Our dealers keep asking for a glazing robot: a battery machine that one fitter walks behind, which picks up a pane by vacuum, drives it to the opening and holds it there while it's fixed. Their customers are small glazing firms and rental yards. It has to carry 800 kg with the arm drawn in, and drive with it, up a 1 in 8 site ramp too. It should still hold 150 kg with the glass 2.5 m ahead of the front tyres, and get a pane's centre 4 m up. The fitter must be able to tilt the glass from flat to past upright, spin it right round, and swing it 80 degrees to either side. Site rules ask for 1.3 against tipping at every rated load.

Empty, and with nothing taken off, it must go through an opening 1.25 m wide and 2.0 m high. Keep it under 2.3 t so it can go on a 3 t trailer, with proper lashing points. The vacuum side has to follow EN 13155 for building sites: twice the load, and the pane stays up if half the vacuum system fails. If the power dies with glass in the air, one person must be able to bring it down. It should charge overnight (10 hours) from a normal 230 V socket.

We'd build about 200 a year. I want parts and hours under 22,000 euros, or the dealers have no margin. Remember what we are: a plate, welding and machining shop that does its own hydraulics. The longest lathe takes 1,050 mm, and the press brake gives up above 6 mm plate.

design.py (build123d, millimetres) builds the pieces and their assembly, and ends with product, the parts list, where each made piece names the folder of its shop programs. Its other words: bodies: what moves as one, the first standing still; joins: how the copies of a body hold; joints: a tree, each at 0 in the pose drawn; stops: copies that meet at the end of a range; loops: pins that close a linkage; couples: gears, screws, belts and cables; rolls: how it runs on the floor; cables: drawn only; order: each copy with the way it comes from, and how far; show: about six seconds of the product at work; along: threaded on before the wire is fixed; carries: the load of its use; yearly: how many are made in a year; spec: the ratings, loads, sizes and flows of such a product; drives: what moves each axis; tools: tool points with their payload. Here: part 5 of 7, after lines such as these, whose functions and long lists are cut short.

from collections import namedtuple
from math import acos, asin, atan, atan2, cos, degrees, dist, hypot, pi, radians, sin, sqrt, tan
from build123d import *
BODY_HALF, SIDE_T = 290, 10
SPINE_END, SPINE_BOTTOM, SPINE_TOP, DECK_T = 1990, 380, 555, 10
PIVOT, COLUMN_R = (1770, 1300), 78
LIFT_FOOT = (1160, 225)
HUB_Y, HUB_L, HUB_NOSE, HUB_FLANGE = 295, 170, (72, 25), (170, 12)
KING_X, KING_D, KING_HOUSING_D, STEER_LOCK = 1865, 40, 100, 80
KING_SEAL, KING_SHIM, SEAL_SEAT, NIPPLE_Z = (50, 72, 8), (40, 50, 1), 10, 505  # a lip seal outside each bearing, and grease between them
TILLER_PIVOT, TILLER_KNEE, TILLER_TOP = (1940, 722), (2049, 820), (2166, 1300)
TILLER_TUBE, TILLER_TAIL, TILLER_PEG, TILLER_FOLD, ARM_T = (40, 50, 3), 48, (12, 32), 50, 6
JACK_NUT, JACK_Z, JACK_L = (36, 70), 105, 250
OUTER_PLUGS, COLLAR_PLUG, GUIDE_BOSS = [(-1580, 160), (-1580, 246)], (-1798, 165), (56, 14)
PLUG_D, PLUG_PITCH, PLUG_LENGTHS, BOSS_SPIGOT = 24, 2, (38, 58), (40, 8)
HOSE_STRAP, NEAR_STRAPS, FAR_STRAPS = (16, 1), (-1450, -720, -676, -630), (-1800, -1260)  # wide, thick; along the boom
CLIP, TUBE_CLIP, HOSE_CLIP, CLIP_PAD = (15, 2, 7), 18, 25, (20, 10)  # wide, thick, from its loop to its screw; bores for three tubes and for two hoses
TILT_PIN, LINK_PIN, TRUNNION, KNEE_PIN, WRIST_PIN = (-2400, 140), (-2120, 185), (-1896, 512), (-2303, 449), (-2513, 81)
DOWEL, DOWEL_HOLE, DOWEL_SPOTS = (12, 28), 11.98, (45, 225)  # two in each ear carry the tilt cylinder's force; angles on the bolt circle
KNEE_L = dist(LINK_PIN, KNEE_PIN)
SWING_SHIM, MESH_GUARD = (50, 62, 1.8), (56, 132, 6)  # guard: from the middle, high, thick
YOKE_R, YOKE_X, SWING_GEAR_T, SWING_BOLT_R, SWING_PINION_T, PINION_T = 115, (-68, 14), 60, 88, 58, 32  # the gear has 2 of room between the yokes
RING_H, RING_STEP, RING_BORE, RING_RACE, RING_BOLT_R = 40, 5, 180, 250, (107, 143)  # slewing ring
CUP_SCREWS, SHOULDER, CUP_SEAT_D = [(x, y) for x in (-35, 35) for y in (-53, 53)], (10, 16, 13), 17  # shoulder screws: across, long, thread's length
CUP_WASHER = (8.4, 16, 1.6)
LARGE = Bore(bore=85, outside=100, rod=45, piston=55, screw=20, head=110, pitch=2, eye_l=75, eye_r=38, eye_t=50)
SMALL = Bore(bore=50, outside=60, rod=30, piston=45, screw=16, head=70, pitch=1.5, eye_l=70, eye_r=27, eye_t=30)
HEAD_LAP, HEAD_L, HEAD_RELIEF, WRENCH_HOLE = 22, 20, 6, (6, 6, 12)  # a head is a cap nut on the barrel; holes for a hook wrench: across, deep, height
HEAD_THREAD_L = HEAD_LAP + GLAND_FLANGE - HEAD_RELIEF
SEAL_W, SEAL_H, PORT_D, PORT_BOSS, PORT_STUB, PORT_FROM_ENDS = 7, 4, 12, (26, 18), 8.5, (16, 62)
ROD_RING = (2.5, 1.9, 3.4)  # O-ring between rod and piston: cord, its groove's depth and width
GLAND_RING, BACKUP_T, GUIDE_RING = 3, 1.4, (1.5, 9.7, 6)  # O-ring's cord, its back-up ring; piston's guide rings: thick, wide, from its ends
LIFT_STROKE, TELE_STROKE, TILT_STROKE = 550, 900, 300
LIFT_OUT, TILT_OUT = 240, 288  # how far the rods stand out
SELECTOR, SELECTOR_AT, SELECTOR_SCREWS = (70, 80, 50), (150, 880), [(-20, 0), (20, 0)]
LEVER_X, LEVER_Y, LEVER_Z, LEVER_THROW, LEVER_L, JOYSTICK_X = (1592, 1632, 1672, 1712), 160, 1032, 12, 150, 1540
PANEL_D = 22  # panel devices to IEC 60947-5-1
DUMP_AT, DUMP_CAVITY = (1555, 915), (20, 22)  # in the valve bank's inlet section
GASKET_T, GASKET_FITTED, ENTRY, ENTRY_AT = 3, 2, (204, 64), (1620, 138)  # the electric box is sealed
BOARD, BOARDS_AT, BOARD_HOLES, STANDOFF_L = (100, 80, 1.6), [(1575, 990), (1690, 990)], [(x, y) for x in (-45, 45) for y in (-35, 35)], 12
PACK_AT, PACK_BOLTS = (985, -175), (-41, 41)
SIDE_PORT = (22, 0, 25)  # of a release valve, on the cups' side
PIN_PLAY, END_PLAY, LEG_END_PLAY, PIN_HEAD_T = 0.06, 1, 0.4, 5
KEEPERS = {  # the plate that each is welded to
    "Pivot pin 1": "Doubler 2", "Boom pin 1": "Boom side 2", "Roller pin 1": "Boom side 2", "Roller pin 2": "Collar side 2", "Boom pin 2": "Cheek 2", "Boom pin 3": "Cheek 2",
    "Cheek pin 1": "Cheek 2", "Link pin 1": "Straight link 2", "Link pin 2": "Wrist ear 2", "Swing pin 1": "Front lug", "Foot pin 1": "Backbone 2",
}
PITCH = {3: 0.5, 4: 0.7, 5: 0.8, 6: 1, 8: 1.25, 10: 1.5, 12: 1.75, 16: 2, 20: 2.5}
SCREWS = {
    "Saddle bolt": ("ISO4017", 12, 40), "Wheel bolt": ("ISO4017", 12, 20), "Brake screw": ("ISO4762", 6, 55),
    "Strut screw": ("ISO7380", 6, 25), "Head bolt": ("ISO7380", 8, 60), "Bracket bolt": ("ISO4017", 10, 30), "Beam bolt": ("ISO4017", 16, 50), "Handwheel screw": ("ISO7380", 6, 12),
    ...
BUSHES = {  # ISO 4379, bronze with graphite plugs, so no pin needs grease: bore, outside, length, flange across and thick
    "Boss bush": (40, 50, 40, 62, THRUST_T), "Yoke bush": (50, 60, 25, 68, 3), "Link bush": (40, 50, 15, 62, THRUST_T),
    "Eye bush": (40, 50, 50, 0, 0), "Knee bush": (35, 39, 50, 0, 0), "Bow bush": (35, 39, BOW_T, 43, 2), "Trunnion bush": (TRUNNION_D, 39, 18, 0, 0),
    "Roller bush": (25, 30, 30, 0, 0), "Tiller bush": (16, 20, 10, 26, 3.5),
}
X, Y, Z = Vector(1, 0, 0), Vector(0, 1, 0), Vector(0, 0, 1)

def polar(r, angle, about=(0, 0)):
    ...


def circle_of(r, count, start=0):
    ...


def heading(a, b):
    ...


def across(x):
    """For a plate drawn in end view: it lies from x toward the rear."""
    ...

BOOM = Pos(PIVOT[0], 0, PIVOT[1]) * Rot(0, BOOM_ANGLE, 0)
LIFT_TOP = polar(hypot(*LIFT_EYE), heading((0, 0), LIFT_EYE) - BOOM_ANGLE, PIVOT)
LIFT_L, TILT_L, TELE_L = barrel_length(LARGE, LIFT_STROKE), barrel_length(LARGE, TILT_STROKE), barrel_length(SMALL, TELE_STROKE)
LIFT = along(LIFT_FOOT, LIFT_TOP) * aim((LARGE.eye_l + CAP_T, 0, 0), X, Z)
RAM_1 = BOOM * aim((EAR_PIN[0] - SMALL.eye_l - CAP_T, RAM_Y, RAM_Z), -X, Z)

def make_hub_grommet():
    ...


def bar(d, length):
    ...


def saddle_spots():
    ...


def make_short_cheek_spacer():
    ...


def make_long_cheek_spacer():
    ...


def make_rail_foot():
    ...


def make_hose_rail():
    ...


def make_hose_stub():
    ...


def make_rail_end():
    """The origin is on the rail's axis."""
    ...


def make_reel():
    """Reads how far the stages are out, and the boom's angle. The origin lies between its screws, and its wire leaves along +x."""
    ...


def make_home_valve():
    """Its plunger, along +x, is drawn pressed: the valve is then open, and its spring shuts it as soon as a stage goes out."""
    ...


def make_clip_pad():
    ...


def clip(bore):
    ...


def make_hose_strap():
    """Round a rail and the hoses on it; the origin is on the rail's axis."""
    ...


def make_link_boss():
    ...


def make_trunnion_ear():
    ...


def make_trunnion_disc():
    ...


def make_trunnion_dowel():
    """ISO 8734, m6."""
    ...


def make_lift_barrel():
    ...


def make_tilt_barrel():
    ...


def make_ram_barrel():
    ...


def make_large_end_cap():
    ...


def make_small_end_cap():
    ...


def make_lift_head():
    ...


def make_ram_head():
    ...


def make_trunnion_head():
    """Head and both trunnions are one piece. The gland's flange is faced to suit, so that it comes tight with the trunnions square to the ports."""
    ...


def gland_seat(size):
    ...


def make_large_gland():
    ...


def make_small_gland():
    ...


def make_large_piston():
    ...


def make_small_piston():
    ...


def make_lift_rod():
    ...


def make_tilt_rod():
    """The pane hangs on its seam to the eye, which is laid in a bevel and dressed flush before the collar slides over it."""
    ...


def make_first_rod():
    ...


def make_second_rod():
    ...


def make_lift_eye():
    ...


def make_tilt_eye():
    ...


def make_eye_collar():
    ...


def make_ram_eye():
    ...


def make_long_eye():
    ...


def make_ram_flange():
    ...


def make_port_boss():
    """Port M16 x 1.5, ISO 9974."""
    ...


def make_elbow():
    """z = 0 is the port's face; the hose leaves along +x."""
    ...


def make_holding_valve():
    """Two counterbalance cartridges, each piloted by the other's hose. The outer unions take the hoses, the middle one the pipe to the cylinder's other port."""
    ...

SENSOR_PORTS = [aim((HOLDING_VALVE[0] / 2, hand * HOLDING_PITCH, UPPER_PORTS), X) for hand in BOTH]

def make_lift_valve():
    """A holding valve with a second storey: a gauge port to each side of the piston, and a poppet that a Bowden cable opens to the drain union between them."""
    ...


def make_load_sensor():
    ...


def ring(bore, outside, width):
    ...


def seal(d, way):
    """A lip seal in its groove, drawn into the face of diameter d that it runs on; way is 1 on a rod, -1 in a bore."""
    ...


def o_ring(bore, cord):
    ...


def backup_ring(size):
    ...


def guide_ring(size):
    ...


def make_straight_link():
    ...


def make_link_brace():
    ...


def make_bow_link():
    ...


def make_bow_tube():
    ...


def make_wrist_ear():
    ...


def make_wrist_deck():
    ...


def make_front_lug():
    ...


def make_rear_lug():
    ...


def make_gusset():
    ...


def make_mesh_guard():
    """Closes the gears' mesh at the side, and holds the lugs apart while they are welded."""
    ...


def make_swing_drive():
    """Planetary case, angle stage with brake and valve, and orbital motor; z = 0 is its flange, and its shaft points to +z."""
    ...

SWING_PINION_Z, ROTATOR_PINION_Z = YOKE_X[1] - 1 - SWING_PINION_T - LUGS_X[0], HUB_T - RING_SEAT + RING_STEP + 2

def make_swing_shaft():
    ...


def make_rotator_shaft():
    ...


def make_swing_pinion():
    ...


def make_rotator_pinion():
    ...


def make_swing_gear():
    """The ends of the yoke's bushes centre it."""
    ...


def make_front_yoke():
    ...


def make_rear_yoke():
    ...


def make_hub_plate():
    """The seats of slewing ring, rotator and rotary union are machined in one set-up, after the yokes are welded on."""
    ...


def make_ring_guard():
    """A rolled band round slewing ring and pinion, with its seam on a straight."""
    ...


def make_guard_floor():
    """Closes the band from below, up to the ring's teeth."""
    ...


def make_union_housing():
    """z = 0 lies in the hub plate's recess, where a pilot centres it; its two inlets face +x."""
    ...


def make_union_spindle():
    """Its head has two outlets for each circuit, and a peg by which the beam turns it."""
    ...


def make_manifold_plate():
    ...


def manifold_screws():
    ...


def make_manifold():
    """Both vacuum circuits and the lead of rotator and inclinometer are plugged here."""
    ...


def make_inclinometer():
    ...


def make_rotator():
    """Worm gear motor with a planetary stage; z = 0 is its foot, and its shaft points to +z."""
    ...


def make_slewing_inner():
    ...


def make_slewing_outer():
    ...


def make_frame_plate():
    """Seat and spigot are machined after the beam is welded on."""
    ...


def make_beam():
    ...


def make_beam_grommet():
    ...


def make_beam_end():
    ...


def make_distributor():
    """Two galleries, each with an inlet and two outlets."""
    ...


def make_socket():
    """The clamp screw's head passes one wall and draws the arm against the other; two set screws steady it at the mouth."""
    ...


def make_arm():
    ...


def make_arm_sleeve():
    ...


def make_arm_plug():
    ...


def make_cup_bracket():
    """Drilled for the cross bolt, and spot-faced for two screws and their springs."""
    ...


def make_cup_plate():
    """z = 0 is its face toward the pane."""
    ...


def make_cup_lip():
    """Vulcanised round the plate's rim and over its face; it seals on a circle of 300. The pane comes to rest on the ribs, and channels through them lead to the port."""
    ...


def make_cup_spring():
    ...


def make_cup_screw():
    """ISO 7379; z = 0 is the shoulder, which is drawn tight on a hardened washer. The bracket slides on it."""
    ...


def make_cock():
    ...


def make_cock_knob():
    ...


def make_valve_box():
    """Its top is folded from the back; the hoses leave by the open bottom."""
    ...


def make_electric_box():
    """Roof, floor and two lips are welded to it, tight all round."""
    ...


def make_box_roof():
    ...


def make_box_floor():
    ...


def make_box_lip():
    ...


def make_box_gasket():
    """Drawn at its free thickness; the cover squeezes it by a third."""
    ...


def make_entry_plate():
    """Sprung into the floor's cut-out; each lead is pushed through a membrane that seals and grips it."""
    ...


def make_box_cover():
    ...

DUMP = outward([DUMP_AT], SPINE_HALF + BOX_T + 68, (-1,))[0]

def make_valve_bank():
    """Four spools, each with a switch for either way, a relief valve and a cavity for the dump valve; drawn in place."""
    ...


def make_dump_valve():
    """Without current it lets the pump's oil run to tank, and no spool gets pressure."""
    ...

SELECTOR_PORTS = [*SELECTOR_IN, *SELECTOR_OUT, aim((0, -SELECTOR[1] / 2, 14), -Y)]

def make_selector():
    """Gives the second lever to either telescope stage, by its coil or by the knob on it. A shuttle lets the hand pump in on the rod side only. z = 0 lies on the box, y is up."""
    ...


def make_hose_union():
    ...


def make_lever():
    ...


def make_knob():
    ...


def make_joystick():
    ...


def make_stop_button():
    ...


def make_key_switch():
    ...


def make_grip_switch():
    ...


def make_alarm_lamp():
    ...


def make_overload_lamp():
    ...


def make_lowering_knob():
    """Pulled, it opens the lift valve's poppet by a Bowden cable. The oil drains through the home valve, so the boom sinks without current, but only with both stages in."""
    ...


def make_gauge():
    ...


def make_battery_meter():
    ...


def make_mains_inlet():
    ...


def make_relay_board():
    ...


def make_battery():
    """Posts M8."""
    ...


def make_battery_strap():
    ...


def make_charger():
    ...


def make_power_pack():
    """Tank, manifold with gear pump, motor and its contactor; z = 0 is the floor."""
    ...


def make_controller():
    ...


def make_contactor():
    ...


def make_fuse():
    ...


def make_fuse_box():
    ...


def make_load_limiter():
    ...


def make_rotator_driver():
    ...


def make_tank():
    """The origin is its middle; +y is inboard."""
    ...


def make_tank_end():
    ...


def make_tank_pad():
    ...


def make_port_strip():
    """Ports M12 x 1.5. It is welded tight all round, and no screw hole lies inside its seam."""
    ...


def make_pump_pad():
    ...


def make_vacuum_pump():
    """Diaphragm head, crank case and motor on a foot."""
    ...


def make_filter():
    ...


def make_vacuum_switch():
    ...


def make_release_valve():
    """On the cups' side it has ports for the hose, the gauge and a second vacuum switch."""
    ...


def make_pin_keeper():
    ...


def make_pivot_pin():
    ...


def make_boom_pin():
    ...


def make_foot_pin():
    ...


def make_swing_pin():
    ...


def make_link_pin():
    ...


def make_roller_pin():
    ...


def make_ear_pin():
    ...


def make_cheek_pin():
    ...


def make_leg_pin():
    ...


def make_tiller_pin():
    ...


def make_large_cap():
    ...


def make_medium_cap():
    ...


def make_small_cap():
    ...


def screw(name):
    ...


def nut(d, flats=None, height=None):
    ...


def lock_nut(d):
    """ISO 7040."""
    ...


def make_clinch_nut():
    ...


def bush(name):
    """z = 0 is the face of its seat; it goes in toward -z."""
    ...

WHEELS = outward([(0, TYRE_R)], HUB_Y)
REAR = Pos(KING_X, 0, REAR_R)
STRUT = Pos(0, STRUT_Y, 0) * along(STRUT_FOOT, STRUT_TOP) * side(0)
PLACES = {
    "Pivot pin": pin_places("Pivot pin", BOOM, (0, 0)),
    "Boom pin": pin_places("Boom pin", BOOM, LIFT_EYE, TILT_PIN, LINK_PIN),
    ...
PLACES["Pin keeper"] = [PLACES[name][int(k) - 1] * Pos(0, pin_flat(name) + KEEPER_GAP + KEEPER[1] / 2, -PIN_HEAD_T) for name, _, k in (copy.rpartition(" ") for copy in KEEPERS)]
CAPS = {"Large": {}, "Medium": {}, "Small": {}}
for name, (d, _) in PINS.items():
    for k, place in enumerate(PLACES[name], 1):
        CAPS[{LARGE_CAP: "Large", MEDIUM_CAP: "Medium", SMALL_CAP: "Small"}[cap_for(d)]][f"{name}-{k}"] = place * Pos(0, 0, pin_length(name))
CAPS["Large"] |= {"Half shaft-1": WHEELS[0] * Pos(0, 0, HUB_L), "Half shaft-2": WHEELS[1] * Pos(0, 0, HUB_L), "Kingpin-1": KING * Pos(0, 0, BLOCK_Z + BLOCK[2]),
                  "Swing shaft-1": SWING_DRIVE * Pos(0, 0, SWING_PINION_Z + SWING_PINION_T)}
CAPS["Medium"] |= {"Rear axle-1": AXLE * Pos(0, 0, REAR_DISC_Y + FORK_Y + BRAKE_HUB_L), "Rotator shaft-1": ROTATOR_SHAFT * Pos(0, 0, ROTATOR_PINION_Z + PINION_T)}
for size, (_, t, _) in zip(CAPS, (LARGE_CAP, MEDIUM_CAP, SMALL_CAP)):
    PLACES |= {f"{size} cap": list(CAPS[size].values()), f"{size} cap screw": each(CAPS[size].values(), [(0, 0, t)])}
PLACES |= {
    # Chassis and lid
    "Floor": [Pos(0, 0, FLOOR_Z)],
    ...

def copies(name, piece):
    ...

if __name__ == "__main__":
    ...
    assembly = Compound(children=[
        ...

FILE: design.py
        *copies("Rail foot", make_rail_foot()),  # Rail foot
        *copies("Hose rail", make_hose_rail()),  # Hose rail
        *copies("Hose stub", make_hose_stub()),  # Hose stub
        *copies("Hose strap", make_hose_strap()),  # Hose strap
        *copies("Rail end", make_rail_end()),  # Rail end
        *copies("Reel", make_reel()),  # Reel
        *copies("Home valve", make_home_valve()),  # Home valve
        *copies("Clip pad", make_clip_pad()),  # Clip pad
        *copies("Tube clip", clip(TUBE_CLIP)),  # Tube clip
        *copies("Hose clip", clip(HOSE_CLIP)),  # Hose clip
        *copies("Clip screw", screw("Clip screw")),  # Clip screw
        *copies("Link boss", make_link_boss()),  # Link boss
        *copies("Short cheek spacer", make_short_cheek_spacer()),  # Short cheek spacer
        *copies("Long cheek spacer", make_long_cheek_spacer()),  # Long cheek spacer
        *copies("Trunnion ear", make_trunnion_ear()),  # Trunnion ear
        *copies("Trunnion disc", make_trunnion_disc()),  # Trunnion disc
        *copies("Trunnion bush", bush("Trunnion bush")),  # Trunnion bush
        *copies("Trunnion screw", screw("Trunnion screw")),  # Trunnion screw
        *copies("Trunnion dowel", make_trunnion_dowel()),  # Trunnion dowel
        *copies("Lift barrel", make_lift_barrel()),  # Lift barrel
        *copies("Tilt barrel", make_tilt_barrel()),  # Tilt barrel
        *copies("Ram barrel", make_ram_barrel()),  # Ram barrel
        *copies("Large end cap", make_large_end_cap()),  # Large end cap
        *copies("Small end cap", make_small_end_cap()),  # Small end cap
        *copies("Lift head", make_lift_head()),  # Lift head
        *copies("Trunnion head", make_trunnion_head()),  # Trunnion head
        *copies("Ram head", make_ram_head()),  # Ram head
        *copies("Large gland", make_large_gland()),  # Large gland
        *copies("Small gland", make_small_gland()),  # Small gland
        *copies("Large O-ring", o_ring(gland_seat(LARGE) - 5, GLAND_RING)),  # Large O-ring
        *copies("Small O-ring", o_ring(gland_seat(SMALL) - 5, GLAND_RING)),  # Small O-ring
        *copies("Large back-up ring", backup_ring(LARGE)),  # Large back-up ring
        *copies("Small back-up ring", backup_ring(SMALL)),  # Small back-up ring
        *copies("Large guide ring", guide_ring(LARGE)),  # Large guide ring
        *copies("Small guide ring", guide_ring(SMALL)),  # Small guide ring
        *copies("Large rod seal", seal(LARGE.rod, 1)),  # Large rod seal
        *copies("Small rod seal", seal(SMALL.rod, 1)),  # Small rod seal
        *copies("Large wiper", seal(LARGE.rod, 1)),  # Large wiper
        *copies("Small wiper", seal(SMALL.rod, 1)),  # Small wiper
        *copies("Large piston", make_large_piston()),  # Large piston
        *copies("Small piston", make_small_piston()),  # Small piston
        *copies("Large piston seal", seal(LARGE.bore, -1)),  # Large piston seal
        *copies("Small piston seal", seal(SMALL.bore, -1)),  # Small piston seal
        *copies("Large rod ring", o_ring(LARGE.rod - 1, ROD_RING[0])),  # Large rod ring
        *copies("Small rod ring", o_ring(SMALL.rod - 1, ROD_RING[0])),  # Small rod ring
        *copies("Large piston screw", screw("Large piston screw")),  # Large piston screw
        *copies("Small piston screw", screw("Small piston screw")),  # Small piston screw
        *copies("Lift rod", make_lift_rod()),  # Lift rod
        *copies("Tilt rod", make_tilt_rod()),  # Tilt rod
        *copies("First rod", make_first_rod()),  # First rod
        *copies("Second rod", make_second_rod()),  # Second rod
        *copies("Lift eye", make_lift_eye()),  # Lift eye
        *copies("Tilt eye", make_tilt_eye()),  # Tilt eye
        *copies("Eye collar", make_eye_collar()),  # Eye collar
        *copies("Ram eye", make_ram_eye()),  # Ram eye
        *copies("Long eye", make_long_eye()),  # Long eye
        *copies("Eye bush", bush("Eye bush")),  # Eye bush
        *copies("Knee bush", bush("Knee bush")),  # Knee bush
        *copies("Ram flange", make_ram_flange()),  # Ram flange
        *copies("Ram screw", screw("Ram screw")),  # Ram screw
        *copies("Rod bolt", screw("Rod bolt")),  # Rod bolt
        *copies("Port boss", make_port_boss()),  # Port boss
        *copies("Lift valve", make_lift_valve()),  # Lift valve
        *copies("Load sensor", make_load_sensor()),  # Load sensor
        *copies("Holding valve", make_holding_valve()),  # Holding valve
        *copies("Elbow", make_elbow()),  # Elbow
        *copies("Straight link", make_straight_link()),  # Straight link
        *copies("Link bush", bush("Link bush")),  # Link bush
        *copies("Link brace", make_link_brace()),  # Link brace
        *copies("Bow link", make_bow_link()),  # Bow link
        *copies("Bow tube", make_bow_tube()),  # Bow tube
        *copies("Bow bush", bush("Bow bush")),  # Bow bush
        *copies("Wrist ear", make_wrist_ear()),  # Wrist ear
        *copies("Wrist deck", make_wrist_deck()),  # Wrist deck
        *copies("Front lug", make_front_lug()),  # Front lug
        *copies("Rear lug", make_rear_lug()),  # Rear lug
        *copies("Gusset", make_gusset()),  # Gusset
        *copies("Mesh guard", make_mesh_guard()),  # Mesh guard
        *copies("Swing drive", make_swing_drive()),  # Swing drive
        *copies("Swing shaft", make_swing_shaft()),  # Swing shaft
        *copies("Swing pinion", make_swing_pinion()),  # Swing pinion
        *copies("Drive screw", screw("Drive screw")),  # Drive screw
        *copies("Front yoke", make_front_yoke()),  # Front yoke
        *copies("Rear yoke", make_rear_yoke()),  # Rear yoke
        *copies("Swing gear", make_swing_gear()),  # Swing gear
        *copies("Yoke bush", bush("Yoke bush")),  # Yoke bush
        *copies("Swing shim", ring(*SWING_SHIM)),  # Swing shim
        *copies("Gear screw", screw("Gear screw")),  # Gear screw
        *copies("Hub plate", make_hub_plate()),  # Hub plate
        *copies("Ring guard", make_ring_guard()),  # Ring guard
        *copies("Guard floor", make_guard_floor()),  # Guard floor
        *copies("Hub grommet", make_hub_grommet()),  # Hub grommet
        *copies("Union housing", make_union_housing()),  # Union housing
        *copies("Union spindle", make_union_spindle()),  # Union spindle
        *copies("Inclinometer", make_inclinometer()),  # Inclinometer
        *copies("Manifold plate", make_manifold_plate()),  # Manifold plate
        *copies("Manifold", make_manifold()),  # Manifold
        *copies("Manifold screw", screw("Manifold screw")),  # Manifold screw
        *copies("Rotator", make_rotator()),  # Rotator
        *copies("Rotator shaft", make_rotator_shaft()),  # Rotator shaft
        *copies("Rotator pinion", make_rotator_pinion()),  # Rotator pinion
        *copies("Rotator screw", screw("Rotator screw")),  # Rotator screw
        *copies("Slewing inner", make_slewing_inner()),  # Slewing inner
        *copies("Slewing outer", make_slewing_outer()),  # Slewing outer
        *copies("Inner ring screw", screw("Inner ring screw")),  # Inner ring screw
        *copies("Outer ring screw", screw("Outer ring screw")),  # Outer ring screw
        *copies("Frame plate", make_frame_plate()),  # Frame plate
        *copies("Beam", make_beam()),  # Beam
        *copies("Beam end", make_beam_end()),  # Beam end
        *copies("Beam grommet", make_beam_grommet()),  # Beam grommet
        *copies("Socket", make_socket()),  # Socket
        *copies("Socket screw", screw("Socket screw")),  # Socket screw
        *copies("Arm", make_arm()),  # Arm
        *copies("Arm plug", make_arm_plug()),  # Arm plug
        *copies("Distributor", make_distributor()),  # Distributor
        *copies("Distributor screw", screw("Distributor screw")),  # Distributor screw
        *copies("Arm sleeve", make_arm_sleeve()),  # Arm sleeve
        *copies("Clamp screw", screw("Clamp screw")),  # Clamp screw
        *copies("Arm bolt", screw("Arm bolt")),  # Arm bolt
        *copies("Arm nut", lock_nut(10)),  # Arm nut
        *copies("Cup bracket", make_cup_bracket()),  # Cup bracket
        *copies("Cup plate", make_cup_plate()),  # Cup plate
        *copies("Cup lip", make_cup_lip()),  # Cup lip
        *copies("Cup washer", ring(*CUP_WASHER)),  # Cup washer
        *copies("Cup spring", make_cup_spring()),  # Cup spring
        *copies("Cup screw", make_cup_screw()),  # Cup screw
        *copies("Cock", make_cock()),  # Cock
        *copies("Cock knob", make_cock_knob()),  # Cock knob
        *copies("Valve box", make_valve_box()),  # Valve box
        *copies("Electric box", make_electric_box()),  # Electric box
        *copies("Box roof", make_box_roof()),  # Box roof
        *copies("Box floor", make_box_floor()),  # Box floor
        *copies("Box lip", make_box_lip()),  # Box lip
        *copies("Box gasket", make_box_gasket()),  # Box gasket
        *copies("Entry plate", make_entry_plate()),  # Entry plate
        *copies("Box cover", make_box_cover()),  # Box cover
        *copies("Clinch nut", make_clinch_nut()),  # Clinch nut
        *copies("Cover screw", screw("Cover screw")),  # Cover screw
        *copies("Box screw", screw("Box screw")),  # Box screw
        *copies("Valve bank", make_valve_bank()),  # Valve bank
        *copies("Dump valve", make_dump_valve()),  # Dump valve
        *copies("Valve screw", screw("Valve screw")),  # Valve screw
        *copies("Lever", make_lever()),  # Lever
        *copies("Knob", make_knob()),  # Knob
        *copies("Joystick", make_joystick()),  # Joystick
        *copies("Stop button", make_stop_button()),  # Stop button
        *copies("Key switch", make_key_switch()),  # Key switch
        *copies("Alarm lamp", make_alarm_lamp()),  # Alarm lamp
        *copies("Overload lamp", make_overload_lamp()),  # Overload lamp
        *copies("Lowering knob", make_lowering_knob()),  # Lowering knob
        *copies("Grip switch", make_grip_switch()),  # Grip switch
        *copies("Gauge", make_gauge()),  # Gauge
        *copies("Battery meter", make_battery_meter()),  # Battery meter
        *copies("Mains inlet", make_mains_inlet()),  # Mains inlet
        *copies("Earth stud", bar(6, 16)),  # Earth stud
        *copies("Earth nut", nut(6)),  # Earth nut
        *copies("Selector", make_selector()),  # Selector
        *copies("Hose union", make_hose_union()),  # Hose union
        *copies("Panel nut", nut(PANEL_D, 30, 6)),  # Panel nut
        *copies("Relay board", make_relay_board()),  # Relay board
        *copies("Standoff", ring(3, 4.2, STANDOFF_L)),  # Standoff
        *copies("Board screw", screw("Board screw")),  # Board screw
        *copies("Battery", make_battery()),  # Battery
        *copies("Battery strap", make_battery_strap()),  # Battery strap
        *copies("Strap bolt", screw("Strap bolt")),  # Strap bolt
        *copies("Charger", make_charger()),  # Charger
        *copies("Power pack", make_power_pack()),  # Power pack
        *copies("Pack bolt", screw("Pack bolt")),  # Pack bolt
        *copies("Controller", make_controller()),  # Controller
        *copies("Contactor", make_contactor()),  # Contactor
        *copies("Fuse", make_fuse()),  # Fuse
        *copies("Fuse box", make_fuse_box()),  # Fuse box
        *copies("Load limiter", make_load_limiter()),  # Load limiter
        *copies("Rotator driver", make_rotator_driver()),  # Rotator driver
        *copies("Unit screw", screw("Unit screw")),  # Unit screw
        *copies("Tank", make_tank()),  # Tank
        *copies("Tank end", make_tank_end()),  # Tank end
        *copies("Tank pad", make_tank_pad()),  # Tank pad
        *copies("Port strip", make_port_strip()),  # Port strip
        *copies("Pump pad", make_pump_pad()),  # Pump pad
        *copies("Tank bolt", screw("Tank bolt")),  # Tank bolt
        *copies("Vacuum pump", make_vacuum_pump()),  # Vacuum pump
        *copies("Filter", make_filter()),  # Filter
        *copies("Vacuum switch", make_vacuum_switch()),  # Vacuum switch
        *copies("Release valve", make_release_valve()),  # Release valve
        *copies("Pivot pin", make_pivot_pin()),  # Pivot pin
        *copies("Boom pin", make_boom_pin()),  # Boom pin
        *copies("Foot pin", make_foot_pin()),  # Foot pin
        *copies("Swing pin", make_swing_pin()),  # Swing pin
        *copies("Link pin", make_link_pin()),  # Link pin
        *copies("Roller pin", make_roller_pin()),  # Roller pin
        *copies("Ear pin", make_ear_pin()),  # Ear pin
        *copies("Cheek pin", make_cheek_pin()),  # Cheek pin
        *copies("Leg pin", make_leg_pin()),  # Leg pin
        *copies("Tiller pin", make_tiller_pin()),  # Tiller pin
        *copies("Pin keeper", make_pin_keeper()),  # Pin keeper
        *copies("Large cap", make_large_cap()),  # Large cap
        *copies("Large cap screw", screw("Large cap screw")),  # Large cap screw
        *copies("Medium cap", make_medium_cap()),  # Medium cap
        *copies("Medium cap screw", screw("Medium cap screw")),  # Medium cap screw
        *copies("Small cap", make_small_cap()),  # Small cap
        *copies("Small cap screw", screw("Small cap screw")),  # Small cap screw
    ])


# ======== What is made of what, and what is bought

BLUE, BLACK, ZINC, CHROME = "#1558ad paint", "#25272b paint", "zinc steel", "chrome"
S355, S235, DC01, CRMO, C45 = "structural steel S355", "mild steel S235", "steel DC01", "alloy steel 42CrMo4", "steel C45"
MADE = {
    (S355, BLUE): """Floor, Side, Front wall, Bulkhead, Nose plate, Bumper, Axle shelf, Backbone, Front web, Rear web, Spine end, Deck, Keel, Pivot boss, Foot boss,
        Kingpin housing, Stop peg, Battery stop, Rod sleeve, Lashing eye, Rear eye, Mount pad, Leg beam, Leg knee, Leg back, Leg plate, Leg stop, Outer leg, Inner leg, Leg end, Leg root, Jack nut,
        Pin keeper, Mesh guard, Boom side, Boom top, Boom bottom, Boom tail,
        Mouth tie, Doubler, Rod boss, Ear, Lifting bar, Guide boss, Straight link, Link brace, Bow link, Bow tube, Wrist ear, Wrist deck, Front lug, Rear lug,
        Gusset, Front yoke, Rear yoke, Hub plate, Ring guard, Guard floor, Manifold plate, Frame plate, Beam, Beam end, Socket, Arm, Arm sleeve""",
    (S355, BLACK): """Crown, Fork arm, Axle housing, Steering block, Steering arm, Tiller crank, Tiller tube, Strut lug, Middle tube, Inner tube, Collar plate,
        Collar side, Collar bridge, Cheek, Cheek rib, Rail foot, Hose rail, Hose stub, Rail end, Clip pad, Link boss, Trunnion ear, Trunnion disc, Lift barrel, Tilt barrel, Ram barrel,
        Large end cap, Small end cap, Lift head, Trunnion head, Ram head, Lift eye, Ram eye, Long eye, Ram flange, Port boss""",
    (S235, BLACK): """Weight plate, Weight face, Tray, Tray spacer, Short ear spacer, Long ear spacer, Short cheek spacer, Long cheek spacer, Battery strap, Tank, Tank end,
        Tank pad, Port strip, Pump pad""",
    (S235, BLUE): "Spine weight",
    (DC01, "#16171a paint"): "Lid top, Near bevel, Far bevel, Lid lip, Lid cheek",
    (DC01, BLACK): "Valve box, Electric box, Box roof, Box floor, Box lip, Box cover",
    (S355, "#5b656e paint"): "Wheel hub, Hub flange",
    (S355, "#b9bcc0 paint"): "Tilt eye, Eye collar",
    (S355, CHROME): "Lift rod, Tilt rod, First rod, Second rod",
    (CRMO, ZINC): "Pivot pin, Boom pin, Foot pin, Swing pin, Link pin, Roller pin, Ear pin, Cheek pin, Leg pin, Tiller pin, Rear axle",
    (CRMO, "blackened steel"): "Swing pinion, Rotator pinion",
    (CRMO, BLUE): "Swing gear",
    (CRMO, BLACK): "Kingpin",
    (C45, ZINC): "Large cap, Medium cap, Small cap, Roller, Lock pin, Kingpin spacer, Cone spacer, Bearing spacer, Strut bush, Pad insert",
    ("ductile iron", "blackened steel"): "Large gland, Small gland, Large piston, Small piston",
    ("PA6", "black plastic"): "Wear pad",
    ("phosphor bronze", "bronze"): "Short plug, Long plug",
    ("aluminium 6061-T6", "aluminium"): "Brake cap, Cup plate",
    ("aluminium A380", "aluminium"): "Cup bracket",
    ("rubber NBR", "#f0f0ec rubber"): "Cup lip",
    ("stainless steel 304", "stainless steel"): "Cup spring, Pad shim",
    ("FR4", "green"): "Relay board",
}


def thread(d, start, end, male=False, pitch=None):
    return {"male": male, "d": d, "pitch": pitch or PITCH[d], "from": list(start), "to": list(end)}


def tapped(d, spots, depth, way=-1):
    return [thread(d, spot, (*spot[:2], spot[2] + way * depth)) for spot in spots]


def unit(name, material, finish, grams, threads=()):
    return {"bought": name, "material": material, "finish": finish, "grams": grams, **({"threads": list(threads)} if threads else {})}


def stub(d, length):
    """A fitting's male thread, pitch 1.5."""
    return [thread(d, (0, 0, 0), (0, 0, -length), True, 1.5)]


def port_threads(d, depth, places):
    """Female threads for fittings, pitch 1.5."""
    return [thread(d, place.position, (place * Pos(0, 0, -depth)).position, pitch=1.5) for place in places]


TRANSAXLE = "transaxle with motor 24 V 2500 W, gearbox 36:1, differential, brake 25 Nm and encoder, for 3000 kg"
SWING_UNIT = "angle planetary gearbox 40:1, 1500 Nm, with spring-applied brake and orbital hydraulic motor 32 cm3, cross-port relief 110 bar"
ROTARY_UNION = "rotary union, two passages for vacuum, for 8 mm tube"
ROTATOR_UNIT = "worm and planetary gear motor 24 V 250 W, 4.5 rpm, 180 Nm, self-locking"
SLEWING = "slewing bearing 180 x 336 x 45, sealed, 82 teeth of module 4"
VALVES = "monoblock directional valve, 4 spools open to tank at rest, 40 L/min, 250 bar, spring-centred levers, relief valve, dump cavity and two direction switches on each spool"
TILLER_HEAD = "tiller head with throttle, horn and reversing button, 24 V"
GAS_STRUT, HUB_BRAKE, COCK = "gas strut 700 N, 173 long, stroke 50", "spring-applied brake 24 V 25 W, 32 Nm", "ball cock M12 x 1.5 for 8 mm tube"
FRONT_WHEEL, REAR_WHEEL = "solid wheel 4.00-8, 400 x 100", "solid wheel 320 x 100"

BOUGHT = {
    **{name: {"bought": f"{kind} M{d}x{length}"} for name, (kind, d, length) in SCREWS.items()},
    **{name: {"bought": f"graphite-plugged bronze bush ISO 4379 {b[0]} x {b[1]} x {b[2] + b[4]:g}" + (", flanged" if b[3] else ""), "material": "phosphor bronze", "finish": "bronze"} for name, b in BUSHES.items()},
    "Weight rod": {"bought": f"ROD M20x{2 * BODY_HALF}", "finish": "blackened steel"}, "Weight nut": {"bought": "ISO4032 M20", "finish": "blackened steel"},
    "Head nut": {"bought": "ISO7040 M8"}, "Arm nut": {"bought": "ISO7040 M10"}, "Clinch nut": {"bought": "CLINCH M6"}, "Standoff": {"bought": f"STANDOFF M3x{STANDOFF_L}"},
    "Earth stud": {"bought": "STUD M6x16"}, "Earth nut": {"bought": "ISO4032 M6"},
    "Tiller stop": unit(f"spring pin ISO 8752 {TILLER_PEG[0]} x 70", "spring steel", "blackened steel", 41),
    "Cup screw": unit(f"shoulder screw ISO 7379 {SHOULDER[0]} x {SHOULDER[1]}, M8", "steel", "blackened steel", 25, [thread(8, (0, 0, 0), (0, 0, -SHOULDER[2]), True)]),
    "Cup washer": {"bought": "ISO7089 M8"},  # hardness 300 HV
    "Trunnion dowel": unit(f"dowel pin ISO 8734 {DOWEL[0]} x {DOWEL[1]}", "steel", "blackened steel", 25),
    "Swing shim": unit("shim ring DIN 988 {} x {} x {}".format(*SWING_SHIM), "steel", "steel", 15),  # picked from 0.5 to 4, to suit the weldments
    "Kingpin shim": unit("shim ring DIN 988 {} x {} x {}".format(*KING_SHIM), "steel", "steel", 6),  # made up in steps of 0.05, for 0.02 to 0.08 of end play with the cap tight
    "Kingpin seal": unit("radial shaft seal DIN 3760 {} x {} x {}, NBR, with dust lip".format(*KING_SEAL), "rubber", "black rubber", 20),
    "Grease nipple": unit("extended grease nipple DIN 71412, M8 x 1", "steel", ZINC, 52, [thread(8, (0, 0, 0), (0, 0, -7), True, 1)]),
    **{name: unit(f"rubber-lined P-clip DIN 3016, {bore} x {CLIP[0]}", "steel", BLACK, grams) for name, bore, grams in (("Tube clip", TUBE_CLIP, 12), ("Hose clip", HOSE_CLIP, 15))},
    "Hose strap": unit(f"stainless steel cable tie, {HOSE_STRAP[0]} wide", "stainless steel 304", "stainless steel", 26),
    "Box gasket": unit(f"self-adhesive EPDM foam gasket, {GASKET_T} thick", "foam", "black rubber", 12),
    "Entry plate": unit("push-in cable entry plate with 18 membranes, IP65", "rubber", "black rubber", 160),
    "Large rod ring": {"bought": f"ORING {LARGE.rod - 1}x{ROD_RING[0]}"}, "Small rod ring": {"bought": f"ORING {SMALL.rod - 1}x{ROD_RING[0]}"},
    "Large O-ring": {"bought": f"ORING {gland_seat(LARGE) - 5}x{GLAND_RING}"}, "Small O-ring": {"bought": f"ORING {gland_seat(SMALL) - 5}x{GLAND_RING}"},
    **{f"{name} {kind}": unit(f"{kind} for {d} mm, polyurethane 93 Shore A" + ", 400 bar" * (kind != "wiper"), "rubber", "black rubber", 8)
       for name, size in (("Large", LARGE), ("Small", SMALL)) for kind, d in (("rod seal", size.rod), ("wiper", size.rod), ("piston seal", size.bore))},
    **{f"{name} {kind}": unit(f"split {kind} of thin strip for a bore of {d} mm, acetal", "acetal", "white plastic", grams) | {"flexible": True}
       for name, size in (("Large", LARGE), ("Small", SMALL)) for kind, d, grams in (("back-up ring", gland_seat(size), 1), ("guide ring", size.bore, 4))},
    "Hub key": unit("parallel key DIN 6885 A 14 x 9 x 70", C45, "steel", 66), "Small key": unit("parallel key DIN 6885 A 8 x 7 x 28", C45, "steel", 12),
    "Kingpin key": unit("parallel key DIN 6885 A 12 x 8 x 40", C45, "steel", 28),
    "Taper cup": unit("taper roller bearing 32008", "steel", "steel", 100), "Taper cone": unit("taper roller bearing 32008", "steel", "steel", 170),
    "Wheel bearing outer": unit("ball bearing 6207-2RS C3", "steel", "steel", 180), "Wheel bearing inner": unit("ball bearing 6207-2RS C3", "steel", "steel", 110),
    "Transaxle": unit(TRANSAXLE, "steel", BLACK, 30000, tapped(12, saddle_spots(), 24)),
    "Traction motor": unit(TRANSAXLE, "steel", "#8a8f94 paint", 22000),
    "Half shaft": unit(TRANSAXLE, "steel", "steel", 4000, tapped(10, [(0, 0, HUB_L - END_PLAY)], 22)),
    "Rim": unit(FRONT_WHEEL, "steel", "#5b656e paint", 4000), "Tyre": unit(FRONT_WHEEL, "rubber", "#38383a rubber", 9500),
    "Rear rim": unit(REAR_WHEEL, "steel", BLACK, 5500), "Rear tyre": unit(REAR_WHEEL, "rubber", "black rubber", 5000),
    "Brake": unit(HUB_BRAKE, "steel", BLACK, 2000), "Brake rotor": unit(HUB_BRAKE, "steel", "steel", 450),
    "Load sensor": unit("pressure transmitter 0 to 250 bar, 4 to 20 mA, M12 x 1.5", "steel", "stainless steel", 70, stub(12, 10)),
    "Reel": unit("length and angle sensor with 2.5 m of draw wire, 24 V, CAN", "aluminium", BLACK, 900),
    "Inclinometer": unit("two-axis inclinometer, 360 degrees, 24 V, CAN", "aluminium", BLACK, 150),
    "Load limiter": unit("rated capacity limiter 24 V with inputs for two pressures, CAN and eight switches, and four safety outputs of 2 A", "PA6", "black plastic", 260),
    "Dump valve": unit("solenoid cartridge valve 2/2, normally open, 24 V 20 W, 250 bar, M20 x 1.5", "steel", BLACK, 380, stub(*DUMP_CAVITY)),
    "Hand pump": unit("hydraulic hand pump 20 cm3 a stroke, with lever, check valves and relief valve at 210 bar", "steel", BLACK, 3600),
    "Home valve": unit("plunger-operated seat valve 2/2, normally closed, 250 bar", "steel", ZINC, 1000),
    "Rotator driver": unit("reversing motor driver 24 V 25 A with ramps and current limit", "aluminium", BLACK, 240),
    "Window trim": unit("rubber edge trim for 12 mm plate", "rubber", "black rubber", 22),
    "Wall grommet": unit("rubber grommet 60 for 10 mm plate", "rubber", "black rubber", 10), "Hub grommet": unit("rubber grommet 30 for 18 mm plate", "rubber", "black rubber", 6),
    "Beam grommet": unit("rubber grommet 30 for 5 mm plate", "rubber", "black rubber", 3),
    "Boot": unit("ribbed rubber boot 50 / 108", "rubber", "black rubber", 120),
    "Strut tube": unit(GAS_STRUT, "steel", BLACK, 110), "Strut rod": unit(GAS_STRUT, "steel", CHROME, 45),
    "Tiller head": unit(TILLER_HEAD, "PA6", "#4c5158 plastic", 1700), "Butterfly": unit(TILLER_HEAD, "PA6", "#e0754a plastic", 50), "Belly button": unit(TILLER_HEAD, "PA6", "#c8303c plastic", 90),
    "Jack screw": unit(f"jack screw M20 x {JACK_L} with swivel foot and square drive", "steel", CHROME, 900,
                       [thread(20, (0, 0, JACK_L - 14), (0, 0, 45), True), *tapped(6, [(0, 0, JACK_L - 0.5)], 14)]),
    "Handwheel": unit("handwheel 68 with square bore 12", "steel", CHROME, 160),
    "Holding valve": unit("double counterbalance valve 250 bar, cross-piloted 4:1, M16 x 1.5", "steel", ZINC, 520, stub(16, PORT_STUB)),
    "Lift valve": unit("double counterbalance valve 250 bar, cross-piloted 4:1, with two gauge ports and cable-operated lowering poppet, 5 L/min, M16 x 1.5", "steel", ZINC, 950,
                       stub(16, PORT_STUB) + port_threads(12, 11, SENSOR_PORTS)),
    "Elbow": unit("hose elbow 10L, M16 x 1.5", "steel", ZINC, 110, stub(16, PORT_STUB)),
    "Swing drive": unit(SWING_UNIT, "steel", "#b9bcc0 paint", 12500), "Swing shaft": unit(SWING_UNIT, "steel", "steel", 2000, tapped(10, [(0, 0, SWING_PINION_Z + SWING_PINION_T - 1)], 22)),
    "Rotator": unit(ROTATOR_UNIT, "steel", BLACK, 5800), "Rotator shaft": unit(ROTATOR_UNIT, "steel", "steel", 800, tapped(8, [(0, 0, ROTATOR_PINION_Z + PINION_T - 1)], 18)),
    "Slewing inner": unit(SLEWING, "steel", "steel", 7000),
    "Slewing outer": unit(SLEWING, "steel", "steel", 10500, tapped(12, [(*spot, 0) for spot in circle_of(RING_BOLT_R[1], 8, 22.5)], 28, 1)),
    "Union housing": unit(ROTARY_UNION, "aluminium", "aluminium", 170), "Union spindle": unit(ROTARY_UNION, "aluminium", "aluminium", 200),
    "Manifold": unit("twin vacuum manifold with motor socket", "aluminium", BLUE, 450, tapped(6, [(*spot, 0) for spot in manifold_screws()], 14)),
    "Distributor": unit("twin vacuum distributor, 2 inlets and 4 outlets for 8 mm tube", "aluminium", BLUE, 190),
    "Arm plug": unit("ribbed tube plug 60 x 60", "HDPE", "black plastic", 25),
    "Cock": unit(COCK, "brass", "nickel", 70, stub(12, 9)), "Cock knob": unit(COCK, "PA6", "red plastic", 5),
    "Valve bank": unit(VALVES, "cast iron", BLACK, 9200, port_threads(*DUMP_CAVITY, [DUMP])), "Lever": unit(VALVES, "steel", CHROME, 80, [thread(8, (0, 0, LEVER_L), (0, 0, LEVER_L - 14), True)]),
    "Knob": unit("lever knob M8", "PP", "black plastic", 12, [thread(8, (0, 0, -14), (0, 0, 3))]),
    "Selector": unit("solenoid selector valve 6/2 with manual override and shuttle inlet, 24 V 30 W, 250 bar", "cast iron", BLACK, 2100,
                     tapped(6, [(*spot, 0) for spot in SELECTOR_SCREWS], 16, 1) + port_threads(12, 11, SELECTOR_PORTS)),
    "Hose union": unit("hose union 8L, M12 x 1.5", "steel", ZINC, 60, stub(12, 10)),
    "Mains inlet": unit("charging inlet 230 V with fuse 6.3 A, cap and sealed back, panel mount", "PA6", "red plastic", 60, stub(PANEL_D, 16)),
    "Joystick": unit("joystick switch 22 mm, four ways, 24 V 10 A", "PA6", "black plastic", 90, stub(PANEL_D, 16)),
    "Stop button": unit("emergency stop button 22 mm, 24 V 10 A", "PA6", "red plastic", 70, stub(PANEL_D, 16)),
    "Key switch": unit("key switch 22 mm, three positions, four poles, 24 V 10 A", "PA6", "black plastic", 60, stub(PANEL_D, 16)),
    "Grip switch": unit("selector switch 22 mm, pull to turn, with guard ring and four contact blocks, 24 V 10 A", "PA6", "yellow plastic", 60, stub(PANEL_D, 16)),
    "Alarm lamp": unit("flashing lamp with buzzer and its own lithium cell, 22 mm", "PA6", "black plastic", 50, stub(PANEL_D, 16)),
    "Overload lamp": unit("lamp with two-tone horn and its own lithium cell, 22 mm, held quiet by 24 V", "PA6", "black plastic", 50, stub(PANEL_D, 16)),
    "Lowering knob": unit("spring-returned pull knob for a Bowden cable, panel mount", "PA6", "red plastic", 60, stub(PANEL_D, 16)),
    "Gauge": unit("vacuum gauge 63, panel mount", "steel", CHROME, 130, stub(PANEL_D, 16)),
    "Battery meter": unit("battery meter 24 V, panel mount", "PA6", "black plastic", 60, stub(PANEL_D, 16)),
    "Panel nut": unit("panel nut M22 x 1.5", "brass", "nickel", 12, [thread(PANEL_D, (0, 0, 0), (0, 0, 6), pitch=1.5)]),
    "Battery": unit("lead-acid traction battery 12 V 120 Ah", "PP", "#3a3d42 plastic", 36000),
    "Charger": unit("battery charger 24 V 18 A with interlock contact", "aluminium", "aluminium", 2600),
    "Power pack": unit("hydraulic power pack 24 V 2200 W, 5 L/min, 210 bar, with pump contactor and oil", "aluminium", "#8a8f94 paint", 19000, tapped(10, [(x, 0, 0) for x in PACK_BOLTS], 20, 1)),
    "Controller": unit("traction controller 24 V, 550 A peak, with battery current limit, creep and inhibit inputs", "aluminium", BLACK, 2000),
    "Contactor": unit("main contactor 24 V 250 A", "PA6", "black plastic", 700), "Fuse": unit("fuse 250 A in its holder", "PA6", "black plastic", 150),
    "Fuse box": unit("blade fuse box with negative bus, five ways of 10 A and 25 A", "PA6", "black plastic", 190),
    "Vacuum pump": unit("diaphragm vacuum pump 24 V 45 W, 35 L/min, down to -85 kPa", "aluminium", "aluminium", 1400),
    "Filter": unit("vacuum filter with check valve, M12 x 1.5", "brass", "brass", 180, stub(12, 10)),
    "Vacuum switch": unit("vacuum switch with changeover contact, settable -20 to -90 kPa, 24 V, M12 x 1.5", "PA6", "black plastic", 70, stub(12, 10)),
    "Release valve": unit("solenoid valve 3/2, 24 V 5 W, normally open, with side ports, M12 x 1.5", "brass", "black plastic", 240,
                          stub(12, 10) + [thread(12, SIDE_PORT, (SIDE_PORT[0] - 11, *SIDE_PORT[1:]), pitch=1.5)]),
}


def listed(text):
    return [name.strip() for name in text.split(",")]


PIECES = {name: {"folder": name.lower().replace(" ", "_"), "material": material, "finish": finish} for (material, finish), text in MADE.items() for name in listed(text)} | BOUGHT
for name in listed("Tray screw, Brake screw, Gear screw, Ram screw, Rotator screw, Strut screw"):
    PIECES[name]["finish"] = "blackened steel"
for name in listed("Lid screw, Cover screw, Trunnion screw, Socket screw, Wheel bolt, Tank bolt, Manifold screw, Large cap screw, Medium cap screw, Small cap screw"):
    PIECES[name]["finish"] = ZINC
for size, length, male, female in ((LARGE, LIFT_L, "Lift barrel", "Lift head"), (LARGE, TILT_L, "Tilt barrel", "Trunnion head"), (SMALL, TELE_L, "Ram barrel", "Ram head")):
    PIECES[male]["threads"] = [thread(size.outside, (0, 0, length), (0, 0, length - HEAD_LAP - size.pitch), True, size.pitch)]
    PIECES[female]["threads"] = [thread(size.outside, (0, 0, -HEAD_LAP), (0, 0, HEAD_THREAD_L - HEAD_LAP), False, size.pitch)]
PIECES["Jack nut"]["threads"] = tapped(20, [(0, 0, JACK_NUT[1])], JACK_NUT[1])
PIECES["Guide boss"]["threads"] = [thread(PLUG_D, (0, 0, 0), (0, 0, GUIDE_BOSS[1]), False, PLUG_PITCH)]
for name, length in zip(("Short plug", "Long plug"), PLUG_LENGTHS):
    PIECES[name]["threads"] = [thread(PLUG_D, (0, 0, length), (0, 0, 8), True, PLUG_PITCH)]


# ======== Bodies and joins

def named(text):
    """Copies from a list such as "Side, Wheel bolt 1-10, Boom pin 2": a name alone means all its copies."""
    out = []
    for item in listed(text):
        piece, _, numbers = item.rpartition(" ")
        if item in PLACES:
            piece, numbers = item, f"1-{len(PLACES[item])}"
        first, _, last = numbers.partition("-")
        out += [f"{piece}-{k}" for k in range(int(first), int(last or first) + 1)]
    return out


def cap_of(copy):
    """The cap and its screw on the end of a pin or shaft."""
    size = next(size for size in CAPS if copy in CAPS[size])
    k = list(CAPS[size]).index(copy) + 1
    return f"{size} cap {k}, {size} cap screw {k}"


def capped(text):
    return ", ".join([text, *map(cap_of, named(text))])


def keepers(text):
    return ", ".join(f"Pin keeper {list(KEEPERS).index(copy.replace('-', ' ')) + 1}" for copy in named(text))


def kept(text):
    """Pins with their caps and keepers."""
    return f"{capped(text)}, {keepers(text)}"


VALVE_COPIES, HEAD_COPIES = ["Lift valve", "Holding valve 1", "Holding valve 2", "Holding valve 3"], ["Lift head", "Trunnion head", "Ram head 1", "Ram head 2"]


def barrel_parts(size, k, ports):
    return (f"{size} end cap {k}, {size} gland {k}, {size} O-ring {k}, {size} back-up ring {k}, {size} rod seal {k}, {size} wiper {k}, "
            f"Port boss {2 * ports - 1}-{2 * ports}, {VALVE_COPIES[ports - 1]}, Elbow {ports}")


def piston_parts(size, k):
    return f"{size} piston {k}, {size} piston seal {k}, {size} guide ring {2 * k - 1}-{2 * k}, {size} rod ring {k}, {size} piston screw {k}"


SIDES, LEG_NAMES = ("near", "far"), ["near outer", "near inner", "far outer", "far inner"]
LEG_COPIES = ["Outer leg 1", "Inner leg 1", "Outer leg 2", "Inner leg 2"]
MIDDLE_PAD_PARTS = "Pad shim 1-7, Pad shim 14-20, Wear pad 1-7, Pad insert 1-14, Pad screw 1-14"
INNER_PAD_PARTS = "Pad shim 8-13, Wear pad 8-13, Pad insert 15-26, Pad screw 15-26"
BODIES = {
    "chassis": "Floor",
    **{f"{name} wheel": f"{capped(f'Half shaft {k}')}, Hub key {k}, Wheel hub {k}, Hub flange {2 * k - 1}-{2 * k}, Rim {2 * k - 1}-{2 * k}, Tyre {2 * k - 1}-{2 * k}, "
                        f"Wheel bolt {10 * k - 9}-{10 * k}" for k, name in enumerate(SIDES, 1)},
    "steering": f"{capped('Kingpin, Tiller pin')}, Crown, Stop peg 3, Fork arm, Axle housing, Wheel bearing outer, Brake, Brake cap, Brake screw, Taper cone, Cone spacer, Kingpin shim, Kingpin key, "
                "Kingpin spacer, Boot, Steering block, Steering arm, Strut bush 1, Strut screw 1",
    "rear wheel": f"{capped('Rear axle')}, Wheel bearing inner, Bearing spacer, Rear rim, Rear tyre, Wheel bolt 21-25, Brake rotor, Small key 1",
    "tiller": "Tiller crank, Tiller tube, Tiller bush, Tiller stop, Strut lug, Strut bush 2, Strut screw 2, Tiller head, Belly button, Butterfly, Head bolt, Head nut",
    "strut tube": "Strut tube", "strut rod": "Strut rod",
    "boom": "Boom side, Boom top, Boom bottom, Boom tail, Mouth tie, Doubler, Rod boss, Ear, Lifting bar, Guide boss 1-5, Short plug 1-5, Tray, Tray spacer, Tray screw, "
            "Mount pad 2, Mount bolt 3-4, Home valve, Reel, Unit screw 25-26, "
            f"Short ear spacer, Long ear spacer, {kept('Pivot pin, Boom pin 1, Roller pin 1')}, {capped('Ear pin')}, Ram barrel 1, Ram head 1, Ram eye 1, {barrel_parts('Small', 1, 3)}",
    "lift barrel": f"Lift barrel, Lift head, Lift eye 1, Eye bush 1, Load sensor, {barrel_parts('Large', 1, 1)}",
    "lift rod": f"Lift rod, Lift eye 2, Eye bush 2, {piston_parts('Large', 1)}",
    "boom roller": "Roller 1, Roller bush 1-2", "collar roller": "Roller 2, Roller bush 3-4",
    "middle boom": f"Middle tube, {MIDDLE_PAD_PARTS}, Collar plate, Collar side, Collar bridge, Guide boss 6-8, Short plug 6, Long plug, {kept('Roller pin 2')}, "
                   "Rail foot 1, Rail foot 3, Hose rail 1, Hose stub, Hose strap 1-4, Hose strap 7, "
                   f"First rod, Rod bolt, {piston_parts('Small', 1)}, Ram barrel 2, Ram head 2, Ram flange, Ram screw, {barrel_parts('Small', 2, 4)}",
    "inner boom": f"Inner tube, {INNER_PAD_PARTS}, Cheek, Cheek rib, Rail foot 2, Hose rail 2, Hose strap 5-6, Link boss, Short cheek spacer, Long cheek spacer, Trunnion ear, "
                  "Rail end, Clip pad, Tube clip 1, Hose clip, Clip screw 1, Clip screw 4, "
                  f"Trunnion disc, Trunnion bush, Trunnion screw, Trunnion dowel, {kept('Boom pin 2-3, Cheek pin')}, Second rod, Long eye, {piston_parts('Small', 2)}",
    "tilt barrel": f"Tilt barrel, Trunnion head, {barrel_parts('Large', 2, 2)}",
    "tilt rod": f"Tilt rod, Tilt eye, Eye collar, Knee bush, {piston_parts('Large', 2)}",
    "straight links": f"Straight link, Link bush, Link brace, {kept('Link pin 1')}",
    "bow links": "Bow link, Bow tube, Bow bush",
    "wrist": f"Wrist ear, Wrist deck, Pivot boss 2, Boss bush 3-4, Front lug, Rear lug, Gusset, Mesh guard, Swing drive, Drive screw, Tube clip 2-3, Clip screw 2-3, "
             f"{kept('Link pin 2, Swing pin')}",
    "swing pinion": f"{capped('Swing shaft')}, Swing pinion",
    "yoke": "Front yoke, Rear yoke, Swing gear, Yoke bush, Swing shim, Gear screw, Hub plate, Ring guard, Guard floor, Manifold plate, Manifold, Manifold screw, Rotator, Rotator screw, "
            "Slewing inner, Inner ring screw, Hub grommet, Union housing, Inclinometer, Unit screw 27-30",
    "rotator pinion": f"{capped('Rotator shaft')}, Rotator pinion",
    "frame": "Slewing outer, Outer ring screw, Union spindle, Frame plate, Beam, Beam end, Beam grommet, Distributor, Distributor screw, Socket, Socket screw, Arm, Arm sleeve, Arm plug, "
             "Clamp screw, Arm bolt, Arm nut, Cup bracket, Cup plate, Cup lip, Cup washer, Cup spring, Cup screw, Cock, Cock knob",
    **{f"{name} leg": f"{LEG_COPIES[k - 1]}, Leg end {k}, Leg root {k}, Jack nut {k}" for k, name in enumerate(LEG_NAMES, 1)},
    **{f"{name} jack": f"Jack screw {k}, Handwheel {k}, Handwheel screw {k}" for k, name in enumerate(LEG_NAMES, 1)},
    **{f"{name} lock": f"Lock pin {k}" for k, name in enumerate(LEG_NAMES, 1)},
    **{f"lever {k}": f"Lever {k}, Knob {k}" for k in range(1, 5)},
}


def join(kind, these, those):
    """Each of these to each of those."""
    return [[a, b, kind] for a in named(these) for b in named(those)]


def paired(kind, these, those):
    """These, shared out evenly among those."""
    a, b = named(these), named(those)
    return [[copy, b[k * len(b) // len(a)], kind] for k, copy in enumerate(a)]


# Screws in tapped holes, guide plugs, cylinder heads and the counterweights' nuts are set with threadlocker, and vacuum fittings with sealant;
JOINS = [
    # MAG fillet welds; the lid is TIG stitch-welded corner to corner, and its seams are filled
    *join("weld", "Floor", "Side, Front wall, Backbone, Battery stop, Leg beam, Leg knee, Rear eye"), *join("weld", "Front wall", "Side, Nose plate, Lashing eye"), *join("weld", "Bumper", "Nose plate"),
    *paired("weld", "Mount pad", "Side 2, Boom side 2"), *paired("weld", "Clip pad", "Cheek 2, Cheek 1"), *join("weld", "Rail end", "Hose rail 2"),
    *paired("weld", "Leg knee", "Side"), *paired("weld", "Spine weight", "Backbone"), *paired("weld", "Pin keeper", ", ".join(KEEPERS.values())),
    *join("weld", "Electric box", "Box roof, Box floor, Box lip"), *paired("weld", "Box lip", "Box floor, Box roof"),
    *paired("weld", "Axle shelf", "Nose plate"), *paired("weld", "Bulkhead", "Side"), *paired("weld", "Bulkhead", "Backbone"), *paired("weld", "Foot boss", "Backbone"),
    *join("weld", "Backbone", "Front web, Rear web, Spine end, Deck, Keel, Rod sleeve, Pivot boss 1"), *join("weld", "Kingpin housing", "Deck, Keel"), *join("weld", "Keel", "Stop peg 1-2"),
    *join("weld", "Lid top", "Near bevel, Far bevel, Lid cheek"), *paired("weld", "Lid lip", "Near bevel, Far bevel"),
    *paired("weld", "Hub flange", "Wheel hub"),
    *join("weld", "Crown", "Kingpin, Fork arm, Stop peg 3"), *join("weld", "Fork arm", "Axle housing"), *join("weld", "Steering block", "Steering arm"),
    *join("weld", "Tiller crank", "Tiller tube, Strut lug"),
    *paired("weld", "Weight face", "Weight plate 5, Weight plate 10"), *paired("weld", "Leg plate", "Leg back"), *join("weld", "Leg plate 1-2", "Leg stop 1-2"), *join("weld", "Leg plate 3-4", "Leg stop 3-4"),
    *[link for part in ("Leg end", "Leg root", "Jack nut") for link in paired("weld", part, ", ".join(LEG_COPIES))],
    *join("weld", "Boom side", "Boom top, Boom bottom, Boom tail"), *join("weld", "Boom bottom", "Mouth tie"), *join("weld", "Ear", "Lifting bar"),
    *[link for part in ("Doubler", "Rod boss", "Ear", "Guide boss 1-4") for link in paired("weld", part, "Boom side")], *join("weld", "Boom top", "Guide boss 5"),
    *join("weld", "Collar plate", "Middle tube, Collar side"), *join("weld", "Collar bridge", "Collar side, Guide boss 8"), *paired("weld", "Guide boss 6-7", "Collar side"),
    *join("weld", "Inner tube", "Cheek rib, Link boss"), *join("weld", "Cheek", "Cheek rib"), *paired("weld", "Trunnion ear", "Cheek"),
    *paired("weld", "Rail foot", "Collar side 1, Cheek 2, Collar side 2"), *paired("weld", "Rail foot", "Hose rail, Hose stub"),
    *join("weld", "Lift barrel", "Large end cap 1, Port boss 1-2"), *join("weld", "Tilt barrel", "Large end cap 2, Port boss 3-4"),
    *[link for part in ("Small end cap", "Port boss 5-8") for link in paired("weld", part, "Ram barrel")],
    *join("weld", "Eye collar", "Tilt eye"),
    *paired("weld", "Lift eye, Tilt eye, Ram eye, Long eye", "Large end cap 1, Lift rod, Tilt rod, Small end cap 1, Second rod"),
    *join("weld", "Link brace", "Straight link"), *join("weld", "Bow tube", "Bow link"), *join("weld", "Ring guard", "Guard floor"),
    *join("weld", "Wrist deck", "Wrist ear, Front lug, Rear lug, Gusset"), *join("weld", "Pivot boss 2", "Wrist ear"), *join("weld", "Rear lug", "Gusset"),
    *join("weld", "Mesh guard", "Wrist deck, Front lug, Rear lug"),
    *join("weld", "Hub plate", "Front yoke, Rear yoke, Ring guard, Manifold plate"), *join("weld", "Beam", "Frame plate, Beam end, Socket"), *paired("weld", "Arm sleeve", "Arm"),
    *[link for part in ("Tank end", "Tank pad", "Port strip", "Pump pad") for link in paired("weld", part, "Tank")],
    # Bushes, bearings and inserts
    *paired("press", "Boss bush", "Pivot boss"), *paired("press", "Yoke bush", "Front yoke, Rear yoke"), *paired("press", "Link bush", "Straight link"),
    *paired("press", "Eye bush, Knee bush", "Lift eye, Tilt eye"), *paired("press", "Bow bush", "Bow link"), *paired("press", "Trunnion bush", "Trunnion disc"),
    *paired("press", "Roller bush", "Roller"), *join("press", "Tiller crank", "Tiller bush, Tiller stop"),
    *join("press", "Kingpin housing", "Taper cup, Kingpin seal"), *join("press", "Kingpin", "Taper cone 1"),
    *join("press", "Axle housing", "Wheel bearing outer"), *join("press", "Rear axle", "Wheel bearing inner"),
    *paired("press", "Clinch nut", "Valve box, Electric box"), *join("press", "Electric box", "Standoff, Earth stud"), *paired("press", "Arm plug", "Arm"),
    *join("press", "Boot", "Kingpin spacer"), *paired("press", "Cock knob", "Cock"), *paired("overmould", "Cup lip", "Cup plate"),
    *paired("press", "Trunnion dowel", "Trunnion disc"), *paired("press", "Trunnion dowel", "Trunnion ear"), *join("glue", "Box gasket", "Electric box"),
    *join("tie", "Hose strap 1-4", "Hose rail 1"), *join("tie", "Hose strap 5-6", "Hose rail 2"), *join("tie", "Hose strap 7", "Hose stub"),
]


# ======== Joints and drives

def point(frame, *at):
    return list((frame * Pos(*at)).position)


def way(frame, direction):
    return list(Vector(point(frame, *direction)) - frame.position)


def in_boom(spot, y=0):
    return point(BOOM, spot[0], y, spot[1])


def hinge(name, base, moves, at, axis=Y, **more):
    return {"name": name, "type": "hinge", "on": base, "moves": moves, "at": list(at), "axis": list(axis), **more}


def slide(name, base, moves, frame, **more):
    return {"name": name, "type": "slide", "on": base, "moves": moves, "at": list(frame.position), "axis": way(frame, Z), **more}


def apex(a, b, opposite):
    """The angle between a triangle's sides a and b."""
    return degrees(acos((a * a + b * b - opposite * opposite) / (2 * a * b)))


def lift_angle(rod_travel):
    arms, length = (dist(PIVOT, LIFT_FOOT), dist(PIVOT, LIFT_TOP)), dist(LIFT_FOOT, LIFT_TOP)
    return apex(*arms, length + rod_travel) - apex(*arms, length)


def tilt_angle(rod_travel):
    knee = polar(KNEE_L, heading(LINK_PIN, TRUNNION) + apex(KNEE_L, dist(LINK_PIN, TRUNNION), dist(TRUNNION, KNEE_PIN) + rod_travel), LINK_PIN)
    wrist = heading(TILT_PIN, knee) + apex(dist(TILT_PIN, WRIST_PIN), dist(TILT_PIN, knee), dist(WRIST_PIN, KNEE_PIN))
    return heading(TILT_PIN, WRIST_PIN) % 360 - wrist


LIFT_RANGE, TILT_RANGE = [-LIFT_OUT, LIFT_STROKE - LIFT_OUT], [-TILT_OUT, TILT_STROKE - TILT_OUT]
LIFT_SWING, TILT_SWING = [round(abs(angle(b) - angle(a))) for angle, (a, b) in ((lift_angle, LIFT_RANGE), (tilt_angle, TILT_RANGE))]
JACK_TURNS = 360 * JACK_Z / PITCH[20]
JOINTS = [
    *[hinge(f"{name} wheel", "chassis", f"{name} wheel", place.position) for name, place in zip(SIDES, WHEELS)],
    hinge("steer", "chassis", "steering", (KING_X, 0, SPINE_TOP), Z, range=[-STEER_LOCK, STEER_LOCK], holds_by="hand"),
    hinge("rear wheel", "steering", "rear wheel", REAR.position),
    hinge("tiller", "steering", "tiller", (TILLER_PIVOT[0], 0, TILLER_PIVOT[1]), range=[0, TILLER_FOLD], holds_by=named("Strut tube, Strut rod")),
    hinge("strut foot", "steering", "strut tube", STRUT.position),
    slide("strut", "strut tube", "strut rod", STRUT * across(0)),
    hinge("boom lift", "chassis", "boom", BOOM.position),  # 14 degrees below level to 56 above, set by its cylinder; the load limiter stops it at 45
    hinge("lift foot", "chassis", "lift barrel", (LIFT_FOOT[0], 0, LIFT_FOOT[1])),
    slide("lift cylinder", "lift barrel", "lift rod", LIFT, range=LIFT_RANGE),
    slide("first stage", "boom", "middle boom", RAM_1, range=[0, TELE_STROKE]),
